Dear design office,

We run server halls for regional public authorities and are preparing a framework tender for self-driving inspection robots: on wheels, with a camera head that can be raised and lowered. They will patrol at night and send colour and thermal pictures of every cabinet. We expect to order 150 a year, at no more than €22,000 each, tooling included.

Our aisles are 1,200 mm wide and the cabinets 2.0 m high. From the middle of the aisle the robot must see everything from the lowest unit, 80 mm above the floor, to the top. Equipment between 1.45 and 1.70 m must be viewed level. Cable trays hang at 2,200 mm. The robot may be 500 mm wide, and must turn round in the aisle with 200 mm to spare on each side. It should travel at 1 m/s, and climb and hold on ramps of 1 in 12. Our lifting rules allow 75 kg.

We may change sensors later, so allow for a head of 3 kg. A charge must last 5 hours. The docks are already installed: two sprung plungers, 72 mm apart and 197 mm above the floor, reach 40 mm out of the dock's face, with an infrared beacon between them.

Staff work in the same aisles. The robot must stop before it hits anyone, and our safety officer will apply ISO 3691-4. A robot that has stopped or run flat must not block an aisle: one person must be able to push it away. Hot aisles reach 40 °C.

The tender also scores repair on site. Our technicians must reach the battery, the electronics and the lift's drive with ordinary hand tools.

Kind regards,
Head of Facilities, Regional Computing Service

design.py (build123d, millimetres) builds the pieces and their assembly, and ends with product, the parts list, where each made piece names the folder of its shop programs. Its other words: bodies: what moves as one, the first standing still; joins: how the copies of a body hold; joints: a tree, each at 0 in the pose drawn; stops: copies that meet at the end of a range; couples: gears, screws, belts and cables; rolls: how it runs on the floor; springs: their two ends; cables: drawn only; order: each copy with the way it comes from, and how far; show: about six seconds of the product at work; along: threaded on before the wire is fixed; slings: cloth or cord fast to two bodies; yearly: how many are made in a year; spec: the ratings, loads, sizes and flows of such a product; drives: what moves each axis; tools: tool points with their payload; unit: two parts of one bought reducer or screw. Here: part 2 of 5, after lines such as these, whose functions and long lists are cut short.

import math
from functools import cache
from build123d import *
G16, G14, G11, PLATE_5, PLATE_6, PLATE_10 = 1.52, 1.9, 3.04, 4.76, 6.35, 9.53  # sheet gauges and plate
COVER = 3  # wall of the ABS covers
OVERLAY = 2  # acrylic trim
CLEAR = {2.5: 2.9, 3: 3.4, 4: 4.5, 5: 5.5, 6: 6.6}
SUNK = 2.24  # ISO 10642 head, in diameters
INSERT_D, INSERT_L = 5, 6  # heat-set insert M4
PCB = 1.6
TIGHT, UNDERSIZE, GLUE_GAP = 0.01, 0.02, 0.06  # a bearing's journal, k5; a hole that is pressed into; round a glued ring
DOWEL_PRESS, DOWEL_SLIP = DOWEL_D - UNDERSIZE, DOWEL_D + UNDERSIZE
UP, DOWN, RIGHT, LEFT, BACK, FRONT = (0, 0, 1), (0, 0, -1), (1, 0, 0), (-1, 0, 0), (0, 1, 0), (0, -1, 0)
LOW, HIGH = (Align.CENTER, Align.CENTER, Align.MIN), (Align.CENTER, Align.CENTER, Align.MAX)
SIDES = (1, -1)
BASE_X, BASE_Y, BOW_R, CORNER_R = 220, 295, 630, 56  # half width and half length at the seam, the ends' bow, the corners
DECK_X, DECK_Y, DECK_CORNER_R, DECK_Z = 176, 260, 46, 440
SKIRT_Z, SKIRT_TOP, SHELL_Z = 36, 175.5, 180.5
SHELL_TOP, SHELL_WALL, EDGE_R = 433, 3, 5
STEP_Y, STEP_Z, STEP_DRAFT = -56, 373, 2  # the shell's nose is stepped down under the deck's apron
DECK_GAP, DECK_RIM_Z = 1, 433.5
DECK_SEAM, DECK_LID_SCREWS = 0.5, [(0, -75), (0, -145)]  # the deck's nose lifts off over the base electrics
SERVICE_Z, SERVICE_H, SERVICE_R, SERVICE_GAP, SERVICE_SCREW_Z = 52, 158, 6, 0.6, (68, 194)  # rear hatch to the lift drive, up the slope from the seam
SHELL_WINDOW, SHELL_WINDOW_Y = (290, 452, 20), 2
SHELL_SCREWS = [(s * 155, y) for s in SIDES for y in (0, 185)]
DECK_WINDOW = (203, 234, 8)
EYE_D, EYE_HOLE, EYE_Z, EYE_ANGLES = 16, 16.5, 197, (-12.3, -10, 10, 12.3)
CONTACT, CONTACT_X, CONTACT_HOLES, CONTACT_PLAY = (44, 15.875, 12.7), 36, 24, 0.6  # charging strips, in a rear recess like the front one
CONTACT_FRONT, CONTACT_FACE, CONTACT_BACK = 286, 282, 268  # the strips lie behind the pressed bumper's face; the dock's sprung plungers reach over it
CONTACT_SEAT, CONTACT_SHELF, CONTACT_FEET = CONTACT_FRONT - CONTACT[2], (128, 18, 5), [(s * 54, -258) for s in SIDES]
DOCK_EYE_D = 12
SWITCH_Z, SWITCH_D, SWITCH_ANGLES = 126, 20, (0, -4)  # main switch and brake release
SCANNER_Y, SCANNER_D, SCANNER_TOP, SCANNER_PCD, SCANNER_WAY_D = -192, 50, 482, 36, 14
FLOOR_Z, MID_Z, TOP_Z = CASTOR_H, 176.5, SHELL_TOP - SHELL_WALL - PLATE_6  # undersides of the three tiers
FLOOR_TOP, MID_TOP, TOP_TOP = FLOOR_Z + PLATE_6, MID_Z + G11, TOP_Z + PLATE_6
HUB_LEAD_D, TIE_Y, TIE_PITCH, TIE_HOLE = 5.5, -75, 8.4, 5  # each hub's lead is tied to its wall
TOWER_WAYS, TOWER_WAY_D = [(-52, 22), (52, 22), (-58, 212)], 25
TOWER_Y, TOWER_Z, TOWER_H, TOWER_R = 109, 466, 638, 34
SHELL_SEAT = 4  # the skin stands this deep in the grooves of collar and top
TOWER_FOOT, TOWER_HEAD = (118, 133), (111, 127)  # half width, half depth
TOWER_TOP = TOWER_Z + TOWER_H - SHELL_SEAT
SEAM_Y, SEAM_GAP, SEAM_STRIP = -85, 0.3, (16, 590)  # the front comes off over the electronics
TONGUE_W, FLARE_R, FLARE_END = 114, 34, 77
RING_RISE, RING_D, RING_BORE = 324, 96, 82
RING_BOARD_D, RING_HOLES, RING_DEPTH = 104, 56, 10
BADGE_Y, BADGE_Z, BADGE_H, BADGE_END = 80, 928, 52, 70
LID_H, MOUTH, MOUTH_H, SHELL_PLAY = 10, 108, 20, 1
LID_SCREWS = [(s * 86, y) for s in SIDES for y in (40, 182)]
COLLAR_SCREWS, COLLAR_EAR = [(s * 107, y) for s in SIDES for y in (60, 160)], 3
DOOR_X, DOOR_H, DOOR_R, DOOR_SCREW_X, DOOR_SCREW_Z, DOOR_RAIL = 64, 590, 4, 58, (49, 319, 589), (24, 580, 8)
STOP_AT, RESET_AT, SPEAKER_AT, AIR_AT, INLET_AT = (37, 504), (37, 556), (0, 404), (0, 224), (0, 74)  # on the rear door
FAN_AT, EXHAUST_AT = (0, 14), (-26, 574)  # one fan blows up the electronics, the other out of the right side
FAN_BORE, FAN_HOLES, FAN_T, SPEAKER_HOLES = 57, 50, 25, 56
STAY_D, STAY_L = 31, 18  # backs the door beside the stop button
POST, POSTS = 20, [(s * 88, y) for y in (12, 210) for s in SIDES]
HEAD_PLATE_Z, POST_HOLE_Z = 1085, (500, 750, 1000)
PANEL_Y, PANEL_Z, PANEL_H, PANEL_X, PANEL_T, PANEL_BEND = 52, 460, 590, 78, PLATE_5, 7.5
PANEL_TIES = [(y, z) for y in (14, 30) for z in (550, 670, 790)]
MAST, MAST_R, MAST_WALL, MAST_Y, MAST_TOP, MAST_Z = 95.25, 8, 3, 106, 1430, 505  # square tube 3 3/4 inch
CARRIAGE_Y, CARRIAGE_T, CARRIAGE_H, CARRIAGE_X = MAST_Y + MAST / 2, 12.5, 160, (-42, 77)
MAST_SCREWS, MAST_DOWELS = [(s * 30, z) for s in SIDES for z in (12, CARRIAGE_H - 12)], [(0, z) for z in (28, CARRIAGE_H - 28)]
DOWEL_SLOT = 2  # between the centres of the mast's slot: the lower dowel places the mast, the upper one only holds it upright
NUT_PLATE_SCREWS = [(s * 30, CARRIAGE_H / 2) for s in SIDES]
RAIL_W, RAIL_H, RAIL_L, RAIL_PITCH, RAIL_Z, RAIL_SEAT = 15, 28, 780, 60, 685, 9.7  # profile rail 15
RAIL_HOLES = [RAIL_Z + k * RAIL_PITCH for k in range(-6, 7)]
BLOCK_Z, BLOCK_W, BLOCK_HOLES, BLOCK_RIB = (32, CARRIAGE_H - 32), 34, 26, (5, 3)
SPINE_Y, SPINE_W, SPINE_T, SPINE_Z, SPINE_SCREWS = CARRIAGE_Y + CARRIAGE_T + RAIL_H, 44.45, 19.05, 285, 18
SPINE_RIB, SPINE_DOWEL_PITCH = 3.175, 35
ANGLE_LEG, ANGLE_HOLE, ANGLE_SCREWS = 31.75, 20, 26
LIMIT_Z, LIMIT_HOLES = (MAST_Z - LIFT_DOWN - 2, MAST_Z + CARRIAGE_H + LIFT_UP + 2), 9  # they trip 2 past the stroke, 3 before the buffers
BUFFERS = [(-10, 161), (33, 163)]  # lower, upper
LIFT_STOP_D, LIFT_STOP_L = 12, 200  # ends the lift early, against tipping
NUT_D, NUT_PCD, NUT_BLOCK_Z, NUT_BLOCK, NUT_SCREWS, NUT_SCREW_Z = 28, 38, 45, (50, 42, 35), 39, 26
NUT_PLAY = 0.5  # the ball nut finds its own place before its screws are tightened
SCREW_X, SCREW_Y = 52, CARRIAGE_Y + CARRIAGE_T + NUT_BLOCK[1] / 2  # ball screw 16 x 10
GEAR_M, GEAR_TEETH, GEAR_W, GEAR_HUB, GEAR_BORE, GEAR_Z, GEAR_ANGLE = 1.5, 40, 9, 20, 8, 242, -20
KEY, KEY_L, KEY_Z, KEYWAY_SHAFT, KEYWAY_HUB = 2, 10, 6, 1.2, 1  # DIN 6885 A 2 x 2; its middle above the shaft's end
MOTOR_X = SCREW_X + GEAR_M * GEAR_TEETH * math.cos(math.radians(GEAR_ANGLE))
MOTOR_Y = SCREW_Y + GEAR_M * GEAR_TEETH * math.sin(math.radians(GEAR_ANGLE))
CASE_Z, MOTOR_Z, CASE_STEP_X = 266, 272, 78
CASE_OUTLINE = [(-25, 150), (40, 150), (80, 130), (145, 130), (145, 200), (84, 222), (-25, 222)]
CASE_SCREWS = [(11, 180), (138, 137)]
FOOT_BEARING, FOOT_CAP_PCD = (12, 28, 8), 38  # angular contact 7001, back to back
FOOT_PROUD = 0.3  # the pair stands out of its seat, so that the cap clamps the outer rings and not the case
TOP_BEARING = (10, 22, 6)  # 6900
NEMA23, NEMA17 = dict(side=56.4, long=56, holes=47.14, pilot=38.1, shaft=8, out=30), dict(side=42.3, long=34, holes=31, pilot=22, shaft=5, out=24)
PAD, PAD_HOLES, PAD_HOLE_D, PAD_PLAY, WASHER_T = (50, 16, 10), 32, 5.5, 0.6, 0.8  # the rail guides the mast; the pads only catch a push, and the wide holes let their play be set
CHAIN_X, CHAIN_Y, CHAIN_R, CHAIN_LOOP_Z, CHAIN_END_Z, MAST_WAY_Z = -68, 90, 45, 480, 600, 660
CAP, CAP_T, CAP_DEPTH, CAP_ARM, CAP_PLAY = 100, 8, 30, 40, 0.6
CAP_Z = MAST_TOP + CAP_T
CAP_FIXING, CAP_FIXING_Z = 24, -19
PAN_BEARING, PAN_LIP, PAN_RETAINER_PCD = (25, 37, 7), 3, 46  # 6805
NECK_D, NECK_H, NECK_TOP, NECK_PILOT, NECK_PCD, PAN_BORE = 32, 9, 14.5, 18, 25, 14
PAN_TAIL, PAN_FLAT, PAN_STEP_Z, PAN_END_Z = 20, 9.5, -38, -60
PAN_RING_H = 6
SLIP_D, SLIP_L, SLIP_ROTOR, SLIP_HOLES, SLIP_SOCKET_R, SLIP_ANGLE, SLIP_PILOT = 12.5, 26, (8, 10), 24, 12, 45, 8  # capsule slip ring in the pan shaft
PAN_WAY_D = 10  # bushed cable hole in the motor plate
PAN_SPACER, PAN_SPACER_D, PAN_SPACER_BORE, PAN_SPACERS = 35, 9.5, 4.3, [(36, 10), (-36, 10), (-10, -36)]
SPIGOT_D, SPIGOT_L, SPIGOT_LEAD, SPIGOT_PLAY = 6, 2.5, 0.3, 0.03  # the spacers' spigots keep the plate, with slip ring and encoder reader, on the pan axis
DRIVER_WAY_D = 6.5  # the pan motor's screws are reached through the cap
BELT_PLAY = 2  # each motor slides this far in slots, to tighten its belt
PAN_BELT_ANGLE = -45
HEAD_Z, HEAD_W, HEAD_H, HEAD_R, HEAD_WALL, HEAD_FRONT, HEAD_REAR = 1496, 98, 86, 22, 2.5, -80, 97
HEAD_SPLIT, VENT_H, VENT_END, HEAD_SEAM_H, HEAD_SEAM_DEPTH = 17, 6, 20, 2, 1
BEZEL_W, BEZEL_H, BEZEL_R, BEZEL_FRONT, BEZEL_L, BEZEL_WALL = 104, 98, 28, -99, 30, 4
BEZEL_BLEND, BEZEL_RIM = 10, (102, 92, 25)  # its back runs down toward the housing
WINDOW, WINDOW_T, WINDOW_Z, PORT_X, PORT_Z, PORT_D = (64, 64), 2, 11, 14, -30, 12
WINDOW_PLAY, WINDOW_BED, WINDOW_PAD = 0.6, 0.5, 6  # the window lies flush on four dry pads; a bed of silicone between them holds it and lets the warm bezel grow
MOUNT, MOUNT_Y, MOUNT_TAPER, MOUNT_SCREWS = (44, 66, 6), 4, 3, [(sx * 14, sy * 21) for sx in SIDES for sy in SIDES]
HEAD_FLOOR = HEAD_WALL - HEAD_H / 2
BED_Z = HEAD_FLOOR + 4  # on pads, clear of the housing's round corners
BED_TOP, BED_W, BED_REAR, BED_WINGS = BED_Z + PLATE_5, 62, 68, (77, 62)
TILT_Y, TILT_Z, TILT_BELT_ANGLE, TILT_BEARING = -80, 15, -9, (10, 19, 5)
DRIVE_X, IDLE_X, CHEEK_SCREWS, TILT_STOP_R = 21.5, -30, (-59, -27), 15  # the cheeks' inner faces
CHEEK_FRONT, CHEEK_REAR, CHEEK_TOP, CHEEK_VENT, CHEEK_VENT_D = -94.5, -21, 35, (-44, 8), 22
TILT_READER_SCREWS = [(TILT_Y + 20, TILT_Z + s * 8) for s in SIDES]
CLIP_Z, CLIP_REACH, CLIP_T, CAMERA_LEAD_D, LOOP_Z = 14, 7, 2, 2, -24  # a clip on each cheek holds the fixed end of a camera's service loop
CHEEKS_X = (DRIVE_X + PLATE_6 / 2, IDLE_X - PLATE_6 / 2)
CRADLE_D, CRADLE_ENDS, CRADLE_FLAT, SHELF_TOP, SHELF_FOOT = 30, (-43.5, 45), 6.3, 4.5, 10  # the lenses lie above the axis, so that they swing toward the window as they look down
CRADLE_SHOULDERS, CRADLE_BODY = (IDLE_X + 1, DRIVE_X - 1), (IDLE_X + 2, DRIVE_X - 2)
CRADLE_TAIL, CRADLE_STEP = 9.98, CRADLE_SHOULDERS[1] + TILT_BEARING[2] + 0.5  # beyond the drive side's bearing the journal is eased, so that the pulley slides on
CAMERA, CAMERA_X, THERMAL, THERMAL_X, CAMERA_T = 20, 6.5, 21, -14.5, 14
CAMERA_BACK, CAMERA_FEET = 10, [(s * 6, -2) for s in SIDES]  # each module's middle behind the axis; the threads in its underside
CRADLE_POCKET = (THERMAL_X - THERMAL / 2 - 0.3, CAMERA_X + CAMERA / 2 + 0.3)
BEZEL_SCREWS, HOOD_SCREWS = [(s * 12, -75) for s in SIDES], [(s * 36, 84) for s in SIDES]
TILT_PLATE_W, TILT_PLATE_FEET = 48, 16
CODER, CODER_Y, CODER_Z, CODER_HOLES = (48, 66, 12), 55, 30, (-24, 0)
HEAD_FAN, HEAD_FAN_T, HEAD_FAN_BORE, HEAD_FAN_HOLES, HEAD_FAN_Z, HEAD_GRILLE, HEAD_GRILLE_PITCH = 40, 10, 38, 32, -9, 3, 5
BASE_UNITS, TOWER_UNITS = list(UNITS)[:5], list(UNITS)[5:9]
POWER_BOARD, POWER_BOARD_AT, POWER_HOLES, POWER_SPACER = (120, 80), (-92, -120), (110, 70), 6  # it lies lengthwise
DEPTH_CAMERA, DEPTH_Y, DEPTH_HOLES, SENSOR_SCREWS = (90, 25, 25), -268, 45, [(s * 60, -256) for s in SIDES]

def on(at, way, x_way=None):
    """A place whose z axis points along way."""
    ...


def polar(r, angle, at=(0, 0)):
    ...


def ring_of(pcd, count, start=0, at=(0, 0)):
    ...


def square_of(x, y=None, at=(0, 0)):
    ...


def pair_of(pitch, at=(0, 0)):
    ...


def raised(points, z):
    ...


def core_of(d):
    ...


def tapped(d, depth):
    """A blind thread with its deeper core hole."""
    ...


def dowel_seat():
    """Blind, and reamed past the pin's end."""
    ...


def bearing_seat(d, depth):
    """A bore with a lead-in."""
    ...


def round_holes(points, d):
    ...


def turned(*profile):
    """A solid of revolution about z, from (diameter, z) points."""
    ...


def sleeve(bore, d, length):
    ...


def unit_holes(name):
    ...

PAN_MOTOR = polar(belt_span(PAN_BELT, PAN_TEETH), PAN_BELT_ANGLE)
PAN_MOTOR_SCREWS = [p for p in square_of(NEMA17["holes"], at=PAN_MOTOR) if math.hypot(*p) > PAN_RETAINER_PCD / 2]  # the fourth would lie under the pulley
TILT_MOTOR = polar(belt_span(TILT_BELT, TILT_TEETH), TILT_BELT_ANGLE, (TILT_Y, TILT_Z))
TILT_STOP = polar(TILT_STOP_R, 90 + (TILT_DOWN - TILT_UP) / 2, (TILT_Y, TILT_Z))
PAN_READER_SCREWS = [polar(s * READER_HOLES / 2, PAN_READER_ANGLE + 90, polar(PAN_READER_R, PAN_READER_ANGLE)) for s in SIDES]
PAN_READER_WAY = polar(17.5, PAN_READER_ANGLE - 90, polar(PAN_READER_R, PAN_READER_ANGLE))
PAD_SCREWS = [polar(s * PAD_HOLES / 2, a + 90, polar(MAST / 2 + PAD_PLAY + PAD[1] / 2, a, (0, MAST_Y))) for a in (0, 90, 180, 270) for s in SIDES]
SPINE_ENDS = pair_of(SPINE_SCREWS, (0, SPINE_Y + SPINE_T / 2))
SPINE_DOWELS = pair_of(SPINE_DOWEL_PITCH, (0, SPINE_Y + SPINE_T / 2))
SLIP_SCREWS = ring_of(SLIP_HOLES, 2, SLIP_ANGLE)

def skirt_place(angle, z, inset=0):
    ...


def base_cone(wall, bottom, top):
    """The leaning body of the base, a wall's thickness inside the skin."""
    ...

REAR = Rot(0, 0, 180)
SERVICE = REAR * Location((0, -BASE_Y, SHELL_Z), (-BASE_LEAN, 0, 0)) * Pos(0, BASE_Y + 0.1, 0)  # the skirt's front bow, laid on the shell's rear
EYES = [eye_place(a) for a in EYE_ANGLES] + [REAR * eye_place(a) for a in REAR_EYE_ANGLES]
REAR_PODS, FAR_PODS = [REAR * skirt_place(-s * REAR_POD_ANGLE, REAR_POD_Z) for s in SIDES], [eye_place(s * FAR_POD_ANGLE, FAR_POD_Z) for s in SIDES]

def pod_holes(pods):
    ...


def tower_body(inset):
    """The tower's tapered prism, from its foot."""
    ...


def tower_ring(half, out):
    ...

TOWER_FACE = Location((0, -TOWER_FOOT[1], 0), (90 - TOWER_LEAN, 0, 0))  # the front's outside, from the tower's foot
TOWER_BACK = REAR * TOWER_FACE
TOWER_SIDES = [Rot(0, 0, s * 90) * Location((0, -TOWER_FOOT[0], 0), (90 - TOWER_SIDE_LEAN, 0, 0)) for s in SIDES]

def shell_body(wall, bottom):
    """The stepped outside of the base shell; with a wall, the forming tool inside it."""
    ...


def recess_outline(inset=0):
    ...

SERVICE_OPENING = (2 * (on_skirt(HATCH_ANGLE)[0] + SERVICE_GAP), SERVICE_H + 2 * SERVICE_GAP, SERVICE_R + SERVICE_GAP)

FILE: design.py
SERVICE_MIDDLE = SERVICE * skirt_place(0, SERVICE_Z + SERVICE_H / 2)


def make_base_shell():
    with BuildPart() as shell:
        add(shell_body(0, SHELL_Z))
        add(shell_body(SHELL_WALL, SHELL_Z - 5), mode=Mode.SUBTRACT)
        with BuildSketch(Plane.XY.offset(STEP_Z - 10)):
            with Locations((0, SHELL_WINDOW_Y)):
                RectangleRounded(*SHELL_WINDOW)
        extrude(amount=DECK_Z - STEP_Z + 10, mode=Mode.SUBTRACT)
        for end in (Location(), REAR):
            extrude(end * (Plane.XZ.offset(BASE_Y - 40) * recess_outline()), amount=50, mode=Mode.SUBTRACT)
        with BuildSketch(SERVICE_MIDDLE):
            RectangleRounded(*SERVICE_OPENING)
        extrude(amount=25, both=True, mode=Mode.SUBTRACT)
        with Locations(*raised(SHELL_SCREWS, SHELL_TOP + 1)):
            Hole(CLEAR[5] / 2, 2 * SHELL_WALL)
        with Locations(*[eye * Pos(0, 0, 2) for eye in EYES]):
            Hole(EYE_HOLE / 2, 10)
    return shell.part


@cache
def deck_body(wall, bottom):
    with BuildPart() as body:
        add(base_cone(wall, bottom, DECK_Z - wall))
        fillet(body.edges().group_by(Axis.Z)[-1], EDGE_R - wall)
    return body.part


APRON_Y, APRON_Z, APRON_R = STEP_Y - DECK_GAP, STEP_Z + DECK_GAP, 7


def make_deck():
    """The part under the tower, with a narrow rim."""
    with BuildPart() as deck:
        add(deck_body(0, APRON_Z - 2))
        add(deck_body(COVER, APRON_Z - 5), mode=Mode.SUBTRACT)
        with Locations((0, APRON_Y + DECK_SEAM, DECK_RIM_Z)):
            Box(2 * BASE_X, 2 * BASE_Y, DECK_Z, align=(Align.CENTER, Align.MIN, Align.MIN), mode=Mode.INTERSECT)
        with BuildSketch(Plane.XY.offset(DECK_Z + 1)):
            with Locations((0, TOWER_Y)):
                RectangleRounded(*DECK_WINDOW)
            with Locations(*COLLAR_SCREWS):
                Circle(CLEAR[4] / 2)
        extrude(amount=-2 * COVER, mode=Mode.SUBTRACT)
    return deck.part


def make_deck_lid():
    """The deck's nose with its apron; it lifts off past the scanner."""
    with BuildPart() as lid:
        add(deck_body(0, APRON_Z - 2))
        add(deck_body(COVER, APRON_Z - 5), mode=Mode.SUBTRACT)
        with BuildSketch(Plane.YZ) as side:
            Polygon((-BASE_Y, APRON_Z), (APRON_Y, APRON_Z), (APRON_Y, 2 * DECK_Z), (-BASE_Y, 2 * DECK_Z), align=None)
            fillet(side.vertices().sort_by_distance((APRON_Y, APRON_Z))[0], APRON_R)
        extrude(amount=BASE_X, both=True, mode=Mode.INTERSECT)
        with Locations((0, SCANNER_Y, DECK_Z)):
            Hole(SCANNER_D / 2 + 1, 2 * COVER)
        with Locations(*raised(DECK_LID_SCREWS, DECK_Z)):
            CounterSinkHole(CLEAR[4] / 2, SUNK * 2, 2 * COVER, counter_sink_angle=90)
        pod_holes(FAR_PODS)
    return lid.part


def make_sensor_bezel():
    """Lines the front recess, and holds the depth camera behind its window."""
    wide, deep, high = DEPTH_CAMERA
    with BuildPart() as bezel:
        extrude(Plane.XZ.offset(-DEPTH_Y) * recess_outline(0.6), amount=40)
        add(base_cone(0.5, MID_Z, STEP_Z), mode=Mode.INTERSECT)
        with BuildPart(mode=Mode.SUBTRACT):
            extrude(Plane.XZ.offset(3 - DEPTH_Y) * recess_outline(3), amount=40)
            with Locations((0, 0, MID_TOP)):
                Box(2 * BASE_X, 3 * BASE_Y, 5, mode=Mode.SUBTRACT)
        with Locations((0, DEPTH_Y, EYE_Z)):
            Box(wide - 12, 8, high - 7, mode=Mode.SUBTRACT)
        with Locations((0, DEPTH_Y, MID_TOP)):  # shelf, ears and back wall
            Box(wide + 46, deep + 4, 3, align=(Align.CENTER, Align.MIN, Align.MIN))
            Box(wide, deep + 4, EYE_Z - high / 2 - MID_TOP, align=(Align.CENTER, Align.MIN, Align.MIN))
        with Locations((0, DEPTH_Y + deep, MID_TOP)):
            Box(DEPTH_HOLES + 14, 4, high + 2, align=(Align.CENTER, Align.MIN, Align.MIN))
        with Locations(*[on((x, DEPTH_Y + deep + 4, z), BACK) for x, z in pair_of(DEPTH_HOLES, (0, EYE_Z))]):
            Hole(CLEAR[3] / 2, 4)
        with Locations(*raised(SENSOR_SCREWS, MID_TOP + 3)):
            Hole(CLEAR[3] / 2, 3)
    return bezel.part


CONTACT_FIXINGS, CONTACT_TERMINALS = (pair_of(2 * CONTACT_X + s * CONTACT_HOLES, (0, EYE_Z)) for s in (-1, 1))


def make_contact_block():
    """Lines the rear recess and takes the dock's push into the mid plate; drawn at the front and turned to the rear."""
    with BuildPart() as block:
        extrude(Plane.XZ.offset(CONTACT_BACK) * recess_outline(0.6), amount=40)
        add(base_cone(0.5, MID_Z, STEP_Z), mode=Mode.INTERSECT)
        with BuildPart(mode=Mode.SUBTRACT):
            extrude(Plane.XZ.offset(CONTACT_FACE) * recess_outline(3), amount=40)
            with Locations((0, 0, MID_TOP)):
                Box(2 * BASE_X, 3 * BASE_Y, 5, mode=Mode.SUBTRACT)
        with BuildSketch(Plane.XZ.offset(CONTACT_SEAT)):
            with Locations(*pair_of(2 * CONTACT_X, (0, EYE_Z))):
                Rectangle(CONTACT[0] + CONTACT_PLAY, CONTACT[1] + CONTACT_PLAY)
        extrude(amount=CONTACT[2], mode=Mode.SUBTRACT)
        with BuildSketch(Plane.XZ.offset(CONTACT_SEAT)):  # each terminal lies straight on its strip's back
            with Locations(*[(x + math.copysign(14, x), z) for x, z in CONTACT_TERMINALS]):
                RectangleRounded(40, 12, 2)
        extrude(amount=-CONTACT[2], mode=Mode.SUBTRACT)
        with Locations(*[on((x, -CONTACT_BACK, z), BACK) for x, z in CONTACT_FIXINGS]):
            Hole(CLEAR[4] / 2, CONTACT[2])
        with Locations(on((0, -CONTACT_BACK, EYE_Z), BACK)):
            Hole(DOCK_EYE_D / 2 + 0.2)
        with Locations((0, -CONTACT_BACK, MID_TOP)):
            Box(*CONTACT_SHELF, align=(Align.CENTER, Align.MIN, Align.MIN))
        with Locations(*raised(CONTACT_FEET, MID_TOP + CONTACT_SHELF[2])):
            Hole(CLEAR[4] / 2, CONTACT_SHELF[2])
    return block.part


def make_charging_strip():
    """Tapped from behind: one screw holds it, the other clamps the terminal."""
    with BuildPart() as strip:
        Box(*CONTACT, align=LOW)
        with Locations(*[on(p, DOWN) for p in raised(pair_of(CONTACT_HOLES), 0)]):
            tapped(4, 7.5)
    return strip.part


def make_power_board():
    with BuildPart() as board:
        with BuildSketch():
            Rectangle(*POWER_BOARD)
            round_holes(square_of(*POWER_HOLES), 3.2)
        extrude(amount=PCB)
    return board.part


# ---- Tower frame

def post_section():
    """20 x 20 T-slot profile with a core hole for M5."""
    with BuildSketch() as section:
        RectangleRounded(POST, POST, 1.5)
        with PolarLocations(0, 4):
            Polygon((4, -2.5), (7, -5.5), (8.2, -5.5), (8.2, -2.6), (11, -2.6), (11, 2.6), (8.2, 2.6), (8.2, 5.5), (7, 5.5), (4, 2.5), align=None, mode=Mode.SUBTRACT)
        Circle(core_of(5) / 2, mode=Mode.SUBTRACT)
    return section.sketch


POST_L = HEAD_PLATE_Z - TOP_TOP


def make_tower_post():
    with BuildPart() as post:
        extrude(post_section(), amount=POST_L)
        with Locations(on((0, 0, 0), DOWN), (0, 0, POST_L)):
            Hole(2.5, 14)
        with Locations(*[on((POST / 2, 0, z - TOP_TOP), RIGHT) for z in POST_HOLE_Z]):
            Hole(CLEAR[4] / 2)
    return post.part


def make_door_stay():
    with BuildPart() as stay:
        Cylinder(STAY_D / 2, STAY_L, align=HIGH)
        chamfer(stay.edges().filter_by(GeomType.CIRCLE), 0.5)
        tapped(4, 12)
    return stay.part


def make_electronics_panel():
    """A channel between the front posts; origin at the foot of its web's back."""
    legs = PANEL_Y - POSTS[0][1] + POST / 2
    with BuildPart() as panel:
        with BuildSketch() as section:
            Rectangle(2 * PANEL_X, legs, align=(Align.CENTER, Align.MAX))
            fillet(section.vertices().group_by(Axis.Y)[-1], PANEL_BEND + PANEL_T)
            with Locations((0, -PANEL_T)):
                RectangleRounded(2 * (PANEL_X - PANEL_T), 2 * legs, PANEL_BEND, align=(Align.CENTER, Align.MAX), mode=Mode.SUBTRACT)
        extrude(amount=PANEL_H)
        with Locations(*[on((x, 0, z - PANEL_Z), BACK) for name in TOWER_UNITS for x, z in unit_holes(name)]):
            Hole(2, PANEL_T)
        with Locations(*[on((0, POSTS[0][1] - PANEL_Y, z - PANEL_Z), RIGHT) for z in POST_HOLE_Z]):
            Hole(2)
        with Locations(*[on((0, y - PANEL_Y, z - PANEL_Z), RIGHT) for y, z in PANEL_TIES]):  # the rising cables are tied here
            Hole(TIE_HOLE / 2)
    return panel.part


def make_head_plate():
    with BuildPart() as plate:
        with BuildSketch():
            with Locations((0, (POSTS[0][1] + POSTS[2][1]) / 2)):
                RectangleRounded(2 * POSTS[0][0] + POST, POSTS[2][1] - POSTS[0][1] + POST, 4)
            with Locations((0, MAST_Y)):
                RectangleRounded(MAST + 4, MAST + 4, MAST_R, mode=Mode.SUBTRACT)
            with Locations((POSTS[1][0] - POST / 2, TOWER_Y - EXHAUST_AT[0])):  # the exhaust fan passes here
                RectangleRounded(48, 68, 4, mode=Mode.SUBTRACT)
            round_holes(POSTS, CLEAR[5])
            round_holes(SPINE_ENDS, CLEAR[6])
            round_holes(SPINE_DOWELS, DOWEL_SLIP)
            round_holes(PAD_SCREWS + LID_SCREWS, 4)
            round_holes(BUFFERS[1:], CLEAR[4])
        extrude(amount=PLATE_6)
        with Locations((SCREW_X, SCREW_Y, PLATE_6)):
            bearing_seat(TOP_BEARING[1], PLATE_6)  # the floating bearing
    return plate.part


def make_guide_pad():
    with BuildPart() as pad:
        with BuildSketch():
            RectangleRounded(*PAD[:2], 2)
            round_holes(pair_of(PAD_HOLES), PAD_HOLE_D)
        extrude(amount=PAD[2])
    return pad.part


# ---- Lift

SPINE_L = HEAD_PLATE_Z - SPINE_Z


def make_lift_post():
    """The lift's datum: the rail lies against the edge of a milled seat, and dowels in the milled ends place both bearings of the screw. Origin at the middle of its foot."""
    with BuildPart() as post:
        Box(SPINE_W, SPINE_T, SPINE_L, align=LOW)
        with Locations((RAIL_W / 2, -SPINE_T / 2, 0)):
            Box((SPINE_W - RAIL_W) / 2, SPINE_RIB, SPINE_L, align=(Align.MIN, Align.MAX, Align.MIN))
        with Locations(*[on((x, 0, z), way) for x, _ in SPINE_DOWELS for z, way in ((0, DOWN), (SPINE_L, UP))]):
            dowel_seat()
        with Locations(*[on((0, -SPINE_T / 2, z - SPINE_Z), FRONT) for z in RAIL_HOLES]):
            tapped(4, 12)
        with Locations(*[on((x, 0, z), way) for x, _ in SPINE_ENDS for z, way in ((0, DOWN), (SPINE_L, UP))]):
            tapped(6, 14)
        with Locations(*[on((s * ANGLE_SCREWS / 2, SPINE_T / 2, TOP_Z - ANGLE_HOLE - SPINE_Z), BACK) for s in SIDES]):
            tapped(5, 11)
        with Locations(*[on((-SPINE_W / 2, s * LIMIT_HOLES / 2, z - SPINE_Z), LEFT) for s in SIDES for z in LIMIT_Z]):
            tapped(3, 6)
    return post.part


def make_lift_stop():
    """Hangs under the head plate, with the upper buffer on its foot."""
    with BuildPart() as stop:
        Cylinder(LIFT_STOP_D / 2, LIFT_STOP_L, align=LOW)
        chamfer(stop.edges().filter_by(GeomType.CIRCLE), 0.5)
        with Locations(on((0, 0, 0), DOWN), (0, 0, LIFT_STOP_L)):
            tapped(4, 12)
    return stop.part


def make_post_angle():
    with BuildPart() as angle:
        with BuildSketch(Plane.YZ):
            Rectangle(ANGLE_LEG, PLATE_5, align=Align.MIN)
            Rectangle(PLATE_5, ANGLE_LEG, align=Align.MIN)
        extrude(amount=SPINE_W / 2, both=True)
        with Locations(*[p for x, _ in pair_of(ANGLE_SCREWS) for p in (on((x, ANGLE_HOLE, 0), DOWN), on((x, 0, ANGLE_HOLE), FRONT))]):
            Hole(CLEAR[5] / 2, PLATE_5)
    return angle.part


def make_gear_case():
    """Holds the screw's foot bearings and the motor; the gears run under it."""
    high = SPINE_Z - CASE_Z
    with BuildPart() as case:
        with BuildSketch() as flat:
            Polygon(*CASE_OUTLINE, align=None)
            fillet(flat.vertices(), 8)
        extrude(amount=high)
        with Locations((CASE_STEP_X, MOTOR_Y, MOTOR_Z - CASE_Z)):
            Box(200, 200, high, align=(Align.MIN, Align.CENTER, Align.MIN), mode=Mode.SUBTRACT)
        with Locations((SCREW_X, SCREW_Y, high)):
            bearing_seat(FOOT_BEARING[1], 2 * FOOT_BEARING[2] - FOOT_PROUD)
            Hole(12)
        with Locations((MOTOR_X, MOTOR_Y, MOTOR_Z - CASE_Z)):
            bearing_seat(NEMA23["pilot"] + 0.1, high)  # NEMA 23 pilot
        with Locations(*square_of(NEMA23["holes"], at=(MOTOR_X, MOTOR_Y))):
            Hole(2)
        with Locations(*raised(ring_of(FOOT_CAP_PCD, 4, 45, (SCREW_X, SCREW_Y)) + BUFFERS[:1], high)):
            tapped(4, 9)
        with Locations(*SPINE_ENDS):
            Hole(CLEAR[6] / 2)
        with Locations(*SPINE_DOWELS):
            Hole(DOWEL_SLIP / 2)
        with Locations(on((*CASE_SCREWS[0], 0), DOWN)):
            tapped(3, 7)
        with Locations(CASE_SCREWS[1]):
            Hole(1.5)
    return case.part


def make_bearing_cap():
    with BuildPart() as cap:
        with BuildSketch():
            Circle(FOOT_CAP_PCD / 2 + 6)
            round_holes([(0, 0)], 24)
            round_holes(ring_of(FOOT_CAP_PCD, 4, 45), CLEAR[4])
        extrude(amount=G11)
    return cap.part


GEAR_BACKLASH = 0.1


def make_lift_gear():
    """Spur gear, 20 degrees; a key drives it, and a set screw on the key holds it along the shaft."""
    pitch = GEAR_M * GEAR_TEETH / 2
    base, root, tip = pitch * math.cos(math.radians(20)), pitch - 1.25 * GEAR_M, pitch + GEAR_M
    involute = lambda r: math.sqrt(max((r / base) ** 2 - 1, 0)) - math.acos(min(base / r, 1))
    half = lambda r: math.degrees((math.pi * GEAR_M / 2 - GEAR_BACKLASH) / (2 * pitch) + involute(pitch) - involute(r))
    radii = (root, pitch, tip)
    with BuildPart() as gear:
        with BuildSketch(Plane.XY.offset(GEAR_W)):
            with BuildLine():
                for a in (k * 360 / GEAR_TEETH for k in range(GEAR_TEETH)):
                    ThreePointArc(*[polar(r, a - half(r)) for r in radii])
                    RadiusArc(polar(tip, a - half(tip)), polar(tip, a + half(tip)), -tip)
                    ThreePointArc(*[polar(r, a + half(r)) for r in radii[::-1]])
                    Line(polar(root, a + half(root)), polar(root, a + 360 / GEAR_TEETH - half(root)))
            make_face()
        extrude(amount=GEAR_W)
        Cylinder(GEAR_HUB / 2, GEAR_W, align=LOW)
        Hole(GEAR_BORE / 2)
        Box(GEAR_BORE / 2 + KEYWAY_HUB, KEY, 2 * GEAR_W, align=(Align.MIN, Align.CENTER, Align.MIN), mode=Mode.SUBTRACT)
        with Locations(on((GEAR_HUB / 2, 0, GEAR_W / 2), RIGHT)):
            Hole(2, GEAR_HUB / 2)
    return gear.part


def make_gear_cover():
    depth, span, across = CASE_Z - GEAR_Z + 4, GEAR_M * GEAR_TEETH, GEAR_M * (GEAR_TEETH + 2) + 7
    middle = Location(((SCREW_X + MOTOR_X) / 2, (SCREW_Y + MOTOR_Y) / 2), GEAR_ANGLE)
    with BuildPart() as cover:
        with BuildSketch():
            with Locations(middle):
                SlotCenterToCenter(span, across)
        extrude(amount=-depth)
        with BuildSketch():
            for ear, axis in zip(CASE_SCREWS, ((SCREW_X, SCREW_Y), (MOTOR_X, MOTOR_Y))):
                SlotCenterPoint(((ear[0] + axis[0]) / 2, (ear[1] + axis[1]) / 2), ear, 10)
            round_holes(CASE_SCREWS, CLEAR[3])
        extrude(amount=-3)
        with BuildSketch():
            with Locations(middle):
                SlotCenterToCenter(span, across - 4)
        extrude(amount=2 - depth, mode=Mode.SUBTRACT)
    return cover.part


BLOCK_SCREWS = [p for z in BLOCK_Z for p in square_of(BLOCK_HOLES, at=(0, z))]
NUT_BLOCK_SCREWS = pair_of(NUT_SCREWS, (SCREW_X, NUT_BLOCK_Z + NUT_SCREW_Z))
HEAD_SINK = 5.5  # counterbores of the carriage


def make_carriage():
    """Origin at the mast's foot, on the face that the mast is dowelled and bolted to; the rail's blocks lie against the rib on its back."""
    with BuildPart() as plate:
        with BuildSketch(Plane.XZ):
            with Locations((CARRIAGE_X[0], 0)):
                RectangleRounded(CARRIAGE_X[1] - CARRIAGE_X[0], CARRIAGE_H, 4, align=Align.MIN)
        extrude(amount=-CARRIAGE_T)
        with Locations((BLOCK_W / 2, CARRIAGE_T, 0)):
            Box(*BLOCK_RIB, CARRIAGE_H, align=Align.MIN)
        with Locations(*[on((x, 0, z), FRONT) for x, z in MAST_DOWELS]):
            Hole(DOWEL_PRESS / 2)
        with Locations(*[on((x, 0, z), FRONT) for x, z in BLOCK_SCREWS]):
            CounterBoreHole(CLEAR[4] / 2, 4, HEAD_SINK - 0.5)
        with Locations(*[on((x, 0, z), FRONT) for x, z in NUT_BLOCK_SCREWS], *[on((x, CARRIAGE_T, z), BACK) for x, z in MAST_SCREWS]):
            CounterBoreHole(CLEAR[5] / 2, 4.75, HEAD_SINK)
    return plate.part


def make_nut_block():
    with BuildPart() as block:
        with BuildSketch():
            RectangleRounded(*NUT_BLOCK[:2], 2)
        extrude(amount=NUT_BLOCK[2])
        with Locations(on((0, 0, 0), DOWN)):
            bearing_seat(NUT_D + NUT_PLAY, NUT_BLOCK[2])  # ball nut 16 x 10
        with Locations(*[on((x, y, 0), DOWN) for x, y in ring_of(NUT_PCD, 4, 45)]):
            tapped(5, 12)
        with Locations(*[on((x, -NUT_BLOCK[1] / 2, NUT_SCREW_Z), FRONT) for x, _ in pair_of(NUT_SCREWS)]):
            tapped(5, 11)
    return block.part


def mast_section():
    with BuildSketch() as section:
        RectangleRounded(MAST, MAST, MAST_R)
        RectangleRounded(MAST - 2 * MAST_WALL, MAST - 2 * MAST_WALL, MAST_R - MAST_WALL, mode=Mode.SUBTRACT)
    return section.sketch


MAST_L = MAST_TOP - MAST_Z
CHAIN_SCREWS = pair_of(32, (CHAIN_Y, CHAIN_END_Z))


def make_mast():
    with BuildPart() as mast:
        extrude(mast_section(), amount=MAST_L)
        with Locations(*[on((x, MAST / 2, z), BACK) for x, z in MAST_SCREWS]):
            Hole(CLEAR[5] / 2, MAST_WALL)
        lower, upper = (on((x, MAST / 2, z), BACK, UP) for x, z in MAST_DOWELS)
        with Locations(lower):
            Hole(DOWEL_SLIP / 2, MAST_WALL)
        with BuildSketch(upper):
            SlotCenterToCenter(DOWEL_SLOT, DOWEL_SLIP)
        extrude(amount=-MAST_WALL, mode=Mode.SUBTRACT)
        with Locations(*[on((x, MAST / 2, z), BACK) for x, z in NUT_PLATE_SCREWS + pair_of(CAP_FIXING, (0, CAP_Z + CAP_FIXING_Z - MAST_Z))]):
            CounterSinkHole(CLEAR[4] / 2, SUNK * 2, MAST_WALL, counter_sink_angle=90)
        with Locations(*[on((-MAST / 2, y - MAST_Y, z - MAST_Z), LEFT) for y, z in CHAIN_SCREWS]):
            Hole(1.5, MAST_WALL)
        with Locations(on((-MAST / 2, CHAIN_Y - MAST_Y, MAST_WAY_Z - MAST_Z), LEFT)):
            Hole(TOWER_WAY_D / 2, MAST_WALL)
    return mast.part


def make_nut_plate():
    with BuildPart() as plate:
        with BuildSketch():
            with Locations((0, CARRIAGE_H / 2)):
                RectangleRounded(76, CARRIAGE_H - 6, 5)
                RectangleRounded(40, CARRIAGE_H - 40, 8, mode=Mode.SUBTRACT)
            round_holes(MAST_SCREWS, 5)
            round_holes(NUT_PLATE_SCREWS, 4)
        extrude(amount=PLATE_6)
    return plate.part


# ---- Tower covers: shell and front stand in a groove of the collar, and a groove of the top holds them together

SKIN_IN, SKIN_OUT = COVER + 0.4, 0.3  # the grooves' walls


def skin_groove(half, z):
    with BuildPart() as groove:
        with BuildSketch(Plane.XY.offset(z)):
            add(tower_ring(half, SKIN_OUT))
            add(tower_ring(half, -SKIN_IN), mode=Mode.SUBTRACT)
        extrude(amount=SHELL_SEAT)
    return groove.part


def make_foot_collar():
    high = TOWER_Z + SHELL_SEAT - DECK_Z
    with BuildPart() as collar:
        extrude(tower_ring(TOWER_FOOT, 6), amount=13)
        chamfer(collar.edges().group_by(Axis.Z)[-1], 2.5)
        extrude(tower_ring(TOWER_FOOT, 2), amount=high)
        extrude(Pos(0, 0, 17) * tower_ring(TOWER_FOOT, 4), amount=high - 17)
        chamfer(collar.faces().sort_by(Axis.Z)[-1].edges(), 1.5)
        extrude(tower_ring(TOWER_FOOT, -SKIN_IN), amount=high + 8)
        extrude(tower_ring(TOWER_FOOT, -SKIN_IN - 2.5), amount=high + 8, mode=Mode.SUBTRACT)
        extrude(tower_ring(TOWER_FOOT, -1), amount=high - SHELL_SEAT - 3, mode=Mode.SUBTRACT)
        add(skin_groove(TOWER_FOOT, high - SHELL_SEAT), mode=Mode.SUBTRACT)
        with BuildSketch():  # ears
            with Locations(*[(math.copysign(abs(x) + 3, x), y - TOWER_Y) for x, y in COLLAR_SCREWS]):
                RectangleRounded(18, 20, 2)
            round_holes([(x, y - TOWER_Y) for x, y in COLLAR_SCREWS], CLEAR[4])
        extrude(amount=COLLAR_EAR)
    return collar.part


RING = TOWER_FACE * Pos(0, RING_RISE, 0)


def tower_skin(side):
    """The tower's wall behind (1) or ahead of (-1) its seam."""
    with BuildPart() as skin:
        add(tower_body(0))
        add(tower_body(COVER), mode=Mode.SUBTRACT)
        with Locations((0, SEAM_Y + side * (TOWER_H + SEAM_GAP) / 2, 0)):
            Box(TOWER_H, TOWER_H, TOWER_H - SHELL_PLAY, align=LOW, mode=Mode.INTERSECT)
    return skin.part


def make_tower_front():
    with BuildPart() as front:
        add(tower_skin(-1))
        with Locations(RING * Pos(0, 0, 1)):
            Hole(RING_D / 2 + 0.3, 2 * COVER)
    return front.part


def make_tower_shell():
    with BuildPart() as shell:
        add(tower_skin(1))
        with BuildSketch(TOWER_BACK * Pos(0, TOWER_H / 2)):
            RectangleRounded(2 * DOOR_X, DOOR_H, DOOR_R)
        extrude(amount=2 * COVER, both=True, mode=Mode.SUBTRACT)
        with BuildSketch(TOWER_SIDES[1] * Pos(EXHAUST_AT)):  # the exhaust fan's grille
            with Locations(*square_of(FAN_HOLES)):
                Circle(CLEAR[4] / 2)
            for z, length in ((4.5, 55), (13.5, 49), (22.5, 33)):
                with Locations((0, z), (0, -z)):
                    SlotOverall(length, 5.5)
        extrude(amount=2 * COVER, both=True, mode=Mode.SUBTRACT)
    return shell.part


def make_seam_strip():
    """Glued inside the shell's edge, it backs the edge of the front."""
    with BuildPart() as strip:
        Box(*SEAM_STRIP, COVER, align=HIGH)
    return strip.part

def make_tongue():
    """Origin at the middle of the light ring; the top flares out to the tower's corners."""
    top = TOWER_H - SHELL_SEAT - RING_RISE - SHELL_PLAY
    with BuildPart() as tongue:
        with BuildSketch():
            with Locations((0, top)):
                Rectangle(2 * FLARE_END, FLARE_R, align=(Align.CENTER, Align.MAX))
            round_holes(pair_of(TONGUE_W + 2 * FLARE_R, (0, top - FLARE_R)), 2 * FLARE_R)
            Rectangle(TONGUE_W, top - FLARE_R, align=(Align.CENTER, Align.MIN))
            Circle(TONGUE_W / 2)
            round_holes([(0, 0)], RING_D + 0.6)
        extrude(amount=OVERLAY)
    return tongue.part


def make_ring_lens():
    """Origin on the shell's outside; its flange lies behind the shell, and its pillars carry the lamp board."""
    with BuildPart() as lens:
        add(turned((0, 0), (RING_BORE, 0), (RING_BORE, OVERLAY), (RING_D, OVERLAY), (RING_D, -COVER), (RING_D + 10, -COVER), (RING_D + 10, -COVER - 2), (RING_BORE - 4, -COVER - 2), (RING_BORE - 4, -2.5), (0, -2.5)))
        with Locations(*raised(ring_of(RING_HOLES, 3, 90), -1)):
            Cylinder(3, RING_DEPTH - 1, align=HIGH)
        with Locations(*[on(p, DOWN) for p in raised(ring_of(RING_HOLES, 3, 90), -RING_DEPTH)]):
            Hole(0.85, 6.5)
    return lens.part


def make_ring_disc():
    with BuildPart() as disc:
        Cylinder(RING_BORE / 2 - 0.3, OVERLAY, align=LOW)
    return disc.part


def make_ring_board():
    with BuildPart() as board:
        with BuildSketch():
            Circle(RING_BOARD_D / 2)
            round_holes(ring_of(RING_HOLES, 3, 90), 2.4)
        extrude(amount=PCB)
    return board.part


def make_left_side_plate():
    """The dark plate that runs from the tower's side round its rear corner."""
    with BuildPart() as plate:
        add(tower_body(-OVERLAY))
        add(tower_body(0), mode=Mode.SUBTRACT)
        with Locations((BADGE_END, BADGE_Y - TOWER_Y, BADGE_Z - TOWER_Z)):
            Box(TOWER_H, TOWER_H, BADGE_H, align=Align.MIN, mode=Mode.INTERSECT)
    return plate.part


def make_right_side_plate():
    with BuildPart() as plate:
        add(mirror(make_left_side_plate(), Plane.YZ, mode=Mode.PRIVATE))
    return plate.part


DOOR_SCREWS = [(s * DOOR_SCREW_X, z) for s in SIDES for z in DOOR_SCREW_Z]


def make_tower_door():
    with BuildPart() as door:
        with BuildSketch():
            with Locations((0, TOWER_H / 2)):
                RectangleRounded(2 * DOOR_X - 1, DOOR_H - 1, DOOR_R - 0.5)
            round_holes(DOOR_SCREWS + unit_holes("Air module") + pair_of(SPEAKER_HOLES, SPEAKER_AT), CLEAR[4])
            round_holes([STOP_AT], 22.3)  # stop button, 22 mm
            round_holes([RESET_AT], SWITCH_D)
            round_holes([(AIR_AT[0], AIR_AT[1] + s * 22) for s in SIDES], 14)  # air sample in and out
            for at, width, count in ((SPEAKER_AT, 30, 3), (INLET_AT, 84, 7)):
                with Locations(at):
                    with GridLocations(0, 9, 1, count):
                        SlotOverall(width, 5, mode=Mode.SUBTRACT)
        extrude(amount=-COVER)
    return door.part


def make_door_rail():
    with BuildPart() as rail:
        with BuildSketch():
            with Locations((DOOR_X, TOWER_H / 2)):
                Rectangle(*DOOR_RAIL[:2])
            round_holes(DOOR_SCREWS[:3], INSERT_D)
        extrude(amount=-DOOR_RAIL[2])
    return rail.part


LID_SEAT = HEAD_PLATE_Z + PLATE_6 - TOWER_TOP


def make_tower_top():
    mast = (0, MAST_Y - TOWER_Y)
    screws = [(x, y - TOWER_Y) for x, y in LID_SCREWS]
    with BuildPart() as lid:
        extrude(tower_ring(TOWER_HEAD, OVERLAY), amount=LID_H)
        fillet(lid.edges().group_by(Axis.Z)[-1], 5)
        with BuildSketch():
            with Locations(mast):
                RectangleRounded(MOUTH, MOUTH, MAST_R + 6)
        extrude(amount=MOUTH_H)
        chamfer(lid.edges().group_by(Axis.Z)[-1], 1.5)
        extrude(tower_ring(TOWER_HEAD, -SKIN_IN), amount=-6)
        add(skin_groove(TOWER_HEAD, 0), mode=Mode.SUBTRACT)
        extrude(Pos(0, 0, -6) * tower_ring(TOWER_HEAD, -SKIN_IN - 2.5), amount=LID_H + 3, mode=Mode.SUBTRACT)
        for side, high in ((MAST + 7.4, MOUTH_H - 3), (MAST + 2, MOUTH_H)):  # the wiper's seat, and the mast's way
            with BuildSketch():
                with Locations(mast):
                    RectangleRounded(side, side, MAST_R + (side - MAST) / 2)
            extrude(amount=high, mode=Mode.SUBTRACT)
        with Locations(*raised(screws, LID_SEAT)):
            Cylinder(7, LID_H - 1 - LID_SEAT, align=LOW)
        with Locations(*raised(screws, LID_H)):
            CounterBoreHole(CLEAR[4] / 2, 4.2, LID_H - LID_SEAT - 4)
    return lid.part


def make_mast_wiper():
    with BuildPart() as wiper:
        with BuildSketch():
            RectangleRounded(MAST + 7, MAST + 7, MAST_R + 3.5)
            RectangleRounded(MAST - 1, MAST - 1, MAST_R - 0.5, mode=Mode.SUBTRACT)  # the mast squeezes it by an eighth
        extrude(amount=-3)
    return wiper.part


# ---- Pan unit

def make_mast_cap():
    """Origin on its top; the cross below holds the pan bearings, and is screwed against the mast's rear wall."""
    inside = MAST - 2 * MAST_WALL - CAP_PLAY
    with BuildPart() as cap:
        with BuildSketch():
            RectangleRounded(CAP, CAP, MAST_R + 2)
        extrude(amount=-CAP_T)
        with BuildSketch() as cross:
            Rectangle(inside, CAP_ARM)
            with Locations((0, CAP_PLAY / 2)):
                Rectangle(CAP_ARM, inside)
            fillet([v for v in cross.vertices() if max(abs(v.X), abs(v.Y)) < CAP_ARM], 12)
            fillet([v for v in cross.vertices() if max(abs(v.X), abs(v.Y)) > inside / 2 - CAP_PLAY], 3)
        extrude(amount=-CAP_DEPTH)
        Hole(NECK_D / 2 + 0.5)
        with Locations(on((0, 0, -CAP_DEPTH), DOWN)):
            bearing_seat(PAN_BEARING[1], CAP_DEPTH - PAN_LIP)
        with Locations(*[on(p, DOWN) for p in raised(ring_of(PAN_RETAINER_PCD, 4, 45), -CAP_DEPTH)]):
            tapped(3, 8)
        with Locations(*[on(p, DOWN) for p in raised(PAN_SPACERS, -CAP_DEPTH)]):
            Hole(SPIGOT_D / 2, SPIGOT_L + 0.5)
            tapped(4, 13)
        with Locations(*PAN_MOTOR_SCREWS):
            Hole(DRIVER_WAY_D / 2)
        with Locations(*[on((x, MAST / 2 - MAST_WALL, CAP_FIXING_Z), BACK) for x, _ in pair_of(CAP_FIXING)]):
            tapped(4, 11)
    return cap.part


NECK_SCREWS = ring_of(NECK_PCD, 3, 90)


def make_pan_shaft():
    seat = PAN_BEARING[0] + TIGHT
    with BuildPart() as shaft:
        add(turned((PAN_BORE, NECK_TOP), (NECK_PILOT - 1.05, NECK_TOP), (NECK_PILOT - 0.05, NECK_TOP - 0.5), (NECK_PILOT - 0.05, NECK_H), (NECK_D, NECK_H), (NECK_D, 0.5 - PAN_LIP), (28, 0.5 - PAN_LIP), (28, -PAN_LIP),
                   (seat, -PAN_LIP), (seat, PAN_STEP_Z + 0.5), (seat - 1, PAN_STEP_Z), (PAN_TAIL, PAN_STEP_Z), (PAN_TAIL, PAN_END_Z + 0.5), (PAN_TAIL - 1, PAN_END_Z), (PAN_BORE, PAN_END_Z)))
        with Locations((0, 0, -CAP_DEPTH - 1.3)):
            add(sleeve(23.9, NECK_D, 1.3), mode=Mode.SUBTRACT)  # groove for circlip DIN 471 25 x 1.2
        with Locations((PAN_FLAT + NECK_D / 2, 0, PAN_STEP_Z - PAN_RING_H)):  # flat for the pulley's set screw
            Box(NECK_D, NECK_D, CAP_DEPTH, align=HIGH, mode=Mode.SUBTRACT)
        with Locations(*raised(NECK_SCREWS, NECK_H)):
            tapped(3, 7)
    return shaft.part


PAN_SLEEVE = (33, PAN_BEARING[1] - 0.1, CAP_DEPTH - PAN_LIP - 2 * PAN_BEARING[2])
PAN_INNER_SLEEVE = (PAN_BEARING[0] + 0.1, 28.5, PAN_SLEEVE[2])


def make_pan_sleeve():
    return sleeve(*PAN_SLEEVE)


def make_pan_inner_sleeve():
    """As long as the outer one: it backs the inner rings."""
    return sleeve(*PAN_INNER_SLEEVE)


def make_pan_spacer():
    spigot, end = SPIGOT_D - SPIGOT_PLAY, PAN_SPACER + SPIGOT_L
    tip = spigot - 2 * SPIGOT_LEAD
    return turned((PAN_SPACER_BORE, -SPIGOT_L), (tip, -SPIGOT_L), (spigot, SPIGOT_LEAD - SPIGOT_L), (spigot, 0), (PAN_SPACER_D, 0),
                  (PAN_SPACER_D, PAN_SPACER), (spigot, PAN_SPACER), (spigot, end - SPIGOT_LEAD), (tip, end), (PAN_SPACER_BORE, end))


def make_pan_retainer():
    with BuildPart() as ring:
        with BuildSketch():
            Circle(PAN_RETAINER_PCD / 2 + 4)
            round_holes([(0, 0)], 34.5)
            round_holes(ring_of(PAN_RETAINER_PCD, 4, 45), CLEAR[3])
        extrude(amount=G14)
    return ring.part


def flatted(d, flat):
    """A round hole with a flat toward +x."""
    with BuildSketch() as hole:
        Circle(d / 2)
        with Locations((flat, 0)):
            Rectangle(d, d, align=(Align.MIN, Align.CENTER), mode=Mode.SUBTRACT)
    return hole.sketch


def make_pan_motor_plate():
    """Two reamed holes fix it on the spacers, and a third centres the slip ring; only the motor slides."""
    with BuildPart() as plate:
        with BuildSketch():
            RectangleRounded(MAST - 8, MAST - 8, 5)
            for points, d in (([PAN_MOTOR], NEMA17["pilot"] + 0.3), (PAN_MOTOR_SCREWS, CLEAR[3])):  # NEMA 17
                with Locations(*points):
                    SlotCenterToCenter(BELT_PLAY, d, rotation=PAN_BELT_ANGLE, mode=Mode.SUBTRACT)
            round_holes(PAN_READER_SCREWS + SLIP_SCREWS, CLEAR[3])
            round_holes(PAN_SPACERS[:2], SPIGOT_D)
            round_holes(PAN_SPACERS[2:], SPIGOT_D + 0.2)
            round_holes([(0, 0)], SLIP_PILOT)
            round_holes([PAN_READER_WAY], PAN_WAY_D)
            with Locations(polar(SLIP_SOCKET_R, SLIP_ANGLE + 90)):  # the slip ring's sockets hang through
                RectangleRounded(23, 9, 1, rotation=SLIP_ANGLE, mode=Mode.SUBTRACT)
        extrude(amount=G11)
    return plate.part


# ---- Head

def make_head_mount():
    with BuildPart() as mount:
        with BuildSketch():
            with Locations((0, MOUNT_Y)):
                RectangleRounded(*MOUNT[:2], 10)
            round_holes([(0, 0)], NECK_PILOT)
            round_holes(NECK_SCREWS, CLEAR[3])
            round_holes(MOUNT_SCREWS, CLEAR[4])
        extrude(amount=MOUNT[2])
        chamfer(mount.faces().sort_by(Axis.Z)[0].outer_wire().edges(), MOUNT_TAPER)  # it tapers toward the neck
    return mount.part


NECK_WAY = NECK_PCD + 8
CHEEK_FEET = [(x, y) for x in CHEEKS_X for y in CHEEK_SCREWS]
TILT_PLATE_SCREWS = [(CHEEKS_X[0], TILT_MOTOR[0] + s * TILT_PLATE_FEET / 2) for s in SIDES]
CODER_SCREWS = [(CODER_Y + y, CODER_Z) for y in CODER_HOLES]


def make_head_bed():
    with BuildPart() as bed:
        with BuildSketch():
            with Locations((0, HEAD_FRONT)):
                RectangleRounded(BED_W, BED_REAR - HEAD_FRONT, 3, align=(Align.CENTER, Align.MIN))
            with Locations((0, sum(CHEEK_SCREWS) / 2)):
                RectangleRounded(*BED_WINGS, 3)
            round_holes([(0, 0)], NECK_WAY)
            round_holes(MOUNT_SCREWS, 4)
            round_holes(BEZEL_SCREWS, 3)
        extrude(amount=PLATE_5)
        with Locations(*[on(p, DOWN) for p in raised(CHEEK_FEET + TILT_PLATE_SCREWS, 0)]):
            CounterSinkHole(CLEAR[3] / 2, SUNK * 1.5, counter_sink_angle=90)
    return bed.part


def make_tilt_cheek():
    """Serves both sides; the idle one takes the stop pin and the encoder's reader."""
    with BuildPart() as cheek:
        with BuildSketch(Plane.YZ) as side:
            Polygon((-66, BED_TOP), (CHEEK_REAR, BED_TOP), (CHEEK_REAR, CHEEK_TOP), (CHEEK_FRONT, CHEEK_TOP), (CHEEK_FRONT, 2), (-66, -17), align=None)
            fillet([v for v in side.vertices() if v.Y > BED_TOP + 1], 6)
            round_holes([(TILT_Y, TILT_Z)], TILT_BEARING[1])  # H7 for an F6800: it slides on up to the bearing's flange
            round_holes([TILT_STOP], 3 - UNDERSIZE)
            round_holes([CHEEK_VENT], CHEEK_VENT_D)
            round_holes(TILT_READER_SCREWS, CLEAR[3])
        extrude(amount=PLATE_6 / 2, both=True)
        with Locations(*[on((0, y, BED_TOP), DOWN) for y in CHEEK_SCREWS], on((0, CHEEK_REAR, CLIP_Z), BACK)):
            tapped(3, 8)
    return cheek.part


def make_tilt_motor_plate():
    """Carries motor and video coder, and leads their heat into the bed."""
    with BuildPart() as plate:
        with BuildSketch(Plane.YZ) as side:
            with Locations((TILT_MOTOR[0], BED_TOP)):
                Rectangle(TILT_PLATE_W, CODER_Z + CODER[2] / 2 - BED_TOP, align=(Align.CENTER, Align.MIN))
            fillet(side.vertices().group_by(Axis.Y)[-1], 4)
            round_holes([TILT_MOTOR], NEMA17["pilot"] + BELT_PLAY)  # NEMA 17
            with Locations(*square_of(NEMA17["holes"], at=TILT_MOTOR)):
                SlotCenterToCenter(BELT_PLAY, CLEAR[3], mode=Mode.SUBTRACT)
            round_holes(CODER_SCREWS, CLEAR[3])
        extrude(amount=PLATE_6 / 2, both=True)
        with Locations(*[on((0, y, BED_TOP), DOWN) for _, y in TILT_PLATE_SCREWS]):
            tapped(3, 8)
    return plate.part


CAMERA_SCREWS = [(-CAMERA_BACK - y, middle + x) for middle in (CAMERA_X, THERMAL_X) for x, y in CAMERA_FEET]


def make_camera_cradle():
    """Turned along z with both journals; x is ahead and -y up. The two cameras stand side by side on its shelf, and its upper flat meets the stop pin."""
    (low, high), journal = CRADLE_ENDS, TILT_BEARING[0] + TIGHT
    shoulder = lambda k: [(journal, CRADLE_SHOULDERS[k]), (12.5, CRADLE_SHOULDERS[k]), (12.5, CRADLE_BODY[k]), (CRADLE_D, CRADLE_BODY[k])]
    with BuildPart() as cradle:
        add(turned((0, low), (journal - 1, low), (journal, low + 0.5), *shoulder(0), *shoulder(1)[::-1],
                   (journal, CRADLE_STEP), (CRADLE_TAIL, CRADLE_STEP + 0.5), (CRADLE_TAIL, high - 0.5), (CRADLE_TAIL - 1, high), (0, high)))
        with Locations((0, -CRADLE_FLAT, 0)):
            Box(CRADLE_D, CRADLE_D, high - low, align=(Align.CENTER, Align.MAX, Align.CENTER), mode=Mode.SUBTRACT)
        with Locations((0, SHELF_FOOT, 0)):
            Box(CRADLE_D, CRADLE_D, high - low, align=(Align.CENTER, Align.MIN, Align.CENTER), mode=Mode.SUBTRACT)
        with Locations((0, SHELF_TOP, CRADLE_POCKET[0])):
            Box(2 * CRADLE_D, CRADLE_D, CRADLE_POCKET[1] - CRADLE_POCKET[0], align=(Align.CENTER, Align.MAX, Align.MIN), mode=Mode.SUBTRACT)
        with Locations((0, 0.5 - TILT_BEARING[0] / 2, high)):  # flat for the pulley's set screw
            Box(journal, journal, 8, align=(Align.CENTER, Align.MAX, Align.MAX), mode=Mode.SUBTRACT)
        with Locations(*[on((x, 0, z), BACK) for x, z in CAMERA_SCREWS]):
            Hole(CLEAR[2.5] / 2)
    return cradle.part


def head_body(wall):
    with BuildPart() as body:
        with BuildSketch(Plane.XZ.offset(-HEAD_FRONT)):
            RectangleRounded(HEAD_W - 2 * wall, HEAD_H - 2 * wall, HEAD_R - wall)
        extrude(amount=HEAD_FRONT - HEAD_REAR + wall)
        fillet(body.edges().group_by(Axis.Y)[-1], 8 - wall)
    return body.part


def head_half(align):
    """The housing above or below its seam, with the bosses of the two screws that close it."""
    with BuildPart() as half:
        add(head_body(0))
        with BuildPart(mode=Mode.SUBTRACT):
            add(head_body(HEAD_WALL))
            with Locations(*HOOD_SCREWS):
                Cylinder(5, 2 * HEAD_H, mode=Mode.SUBTRACT)
        with Locations((0, 0, HEAD_SPLIT)):
            Box(2 * HEAD_W, 4 * HEAD_REAR, HEAD_H, align=align, mode=Mode.INTERSECT)
    return half.part


HEAD_BACK = on((0, HEAD_REAR, HEAD_FAN_Z), BACK, RIGHT)


def make_head_tub():
    with BuildPart() as tub:
        add(head_half(HIGH))
        with Locations((0, VENT_END, HEAD_SPLIT)):  # the vent along each side
            Box(2 * HEAD_W, VENT_END - BEZEL_FRONT - BEZEL_L + 3, VENT_H, align=(Align.CENTER, Align.MAX, Align.MAX), mode=Mode.SUBTRACT)
        with BuildPart(mode=Mode.SUBTRACT):  # the seam runs on from the vents, round the back
            with Locations((0, VENT_END, HEAD_SPLIT)):
                Box(2 * HEAD_W, HEAD_REAR, HEAD_SEAM_H, align=(Align.CENTER, Align.MIN, Align.MAX))
            add(head_body(HEAD_SEAM_DEPTH), mode=Mode.SUBTRACT)
        with Locations(*raised(MOUNT_SCREWS + BEZEL_SCREWS, HEAD_FLOOR)):
            Cylinder(4.8, BED_Z - HEAD_FLOOR, align=LOW)
        with BuildSketch(Plane.XY.offset(BED_Z)):
            Circle(NECK_WAY / 2)
            with Locations(*MOUNT_SCREWS):
                Circle(CLEAR[4] / 2)
            with Locations(*BEZEL_SCREWS):
                Circle(CLEAR[3] / 2)
        extrude(amount=-HEAD_H / 2 - BED_Z, mode=Mode.SUBTRACT)
        with Locations(*[on(p, DOWN) for p in raised(HOOD_SCREWS, -HEAD_H / 2)]):
            CounterBoreHole(1.6, 3.3, HEAD_H / 2 + HEAD_SPLIT - 4)
        with BuildSketch(HEAD_BACK):  # the fan's grille and screws
            for x in (k * HEAD_GRILLE_PITCH for k in range(-3, 4)):
                with Locations((x, 0)):
                    SlotOverall(math.sqrt(HEAD_FAN_BORE**2 - 4 * x**2) - 1, HEAD_GRILLE, rotation=90)
            with Locations(*square_of(HEAD_FAN_HOLES)):
                Circle(CLEAR[3] / 2)
        extrude(amount=-HEAD_WALL, mode=Mode.SUBTRACT)
    return tub.part


def make_head_hood():
    with BuildPart() as hood:
        add(head_half(LOW))
        with Locations(*[on(p, DOWN) for p in raised(HOOD_SCREWS, HEAD_SPLIT)]):
            Hole(1.15, 11)
    return hood.part


def make_head_bezel():
    face = Plane.XZ.offset(-BEZEL_FRONT)
    with BuildPart() as bezel:
        with BuildSketch(face):
            RectangleRounded(BEZEL_W, BEZEL_H, BEZEL_R)
        extrude(amount=BEZEL_BLEND - BEZEL_L)
        fillet(bezel.edges().group_by(Axis.Y)[0], 5)
        for depth, section in ((BEZEL_L - BEZEL_BLEND, (BEZEL_W, BEZEL_H, BEZEL_R)), (BEZEL_L, BEZEL_RIM)):
            with BuildSketch(face.offset(-depth)):
                RectangleRounded(*section)
        loft()
        with BuildSketch(face.offset(-BEZEL_WALL)):
            with Locations((0, 0.2)):
                RectangleRounded(HEAD_W + 0.8, HEAD_H + 0.4, HEAD_R)
        extrude(amount=-BEZEL_L, mode=Mode.SUBTRACT)
        for shrink, depth in ((-WINDOW_PLAY, WINDOW_T), (3, BEZEL_WALL)):  # the window's rebate and opening
            with BuildSketch(face):
                with Locations((0, WINDOW_Z)):
                    RectangleRounded(WINDOW[0] - shrink, WINDOW[1] - shrink, 6 - shrink / 2)
            extrude(amount=-depth, mode=Mode.SUBTRACT)
        with BuildSketch(face.offset(-WINDOW_T)):  # the silicone's bed
            with Locations((0, WINDOW_Z)):
                RectangleRounded(WINDOW[0] + WINDOW_PLAY, WINDOW[1] + WINDOW_PLAY, 6 + WINDOW_PLAY / 2)
                for turn in (0, 90):
                    Rectangle(BEZEL_W, WINDOW_PAD, rotation=turn, mode=Mode.SUBTRACT)
        extrude(amount=-WINDOW_BED, mode=Mode.SUBTRACT)
        with Locations(*[on((x, BEZEL_FRONT, z), FRONT) for x, z in pair_of(2 * PORT_X, (0, PORT_Z))]):  # the two flood lamps
            Hole(PORT_D / 2 + 0.2, BEZEL_WALL)
        with Locations(*[on(p, DOWN) for p in raised(BEZEL_SCREWS, -BEZEL_H / 2)]):
            CounterBoreHole(CLEAR[3] / 2, 3.2, 3, 10)
    return bezel.part
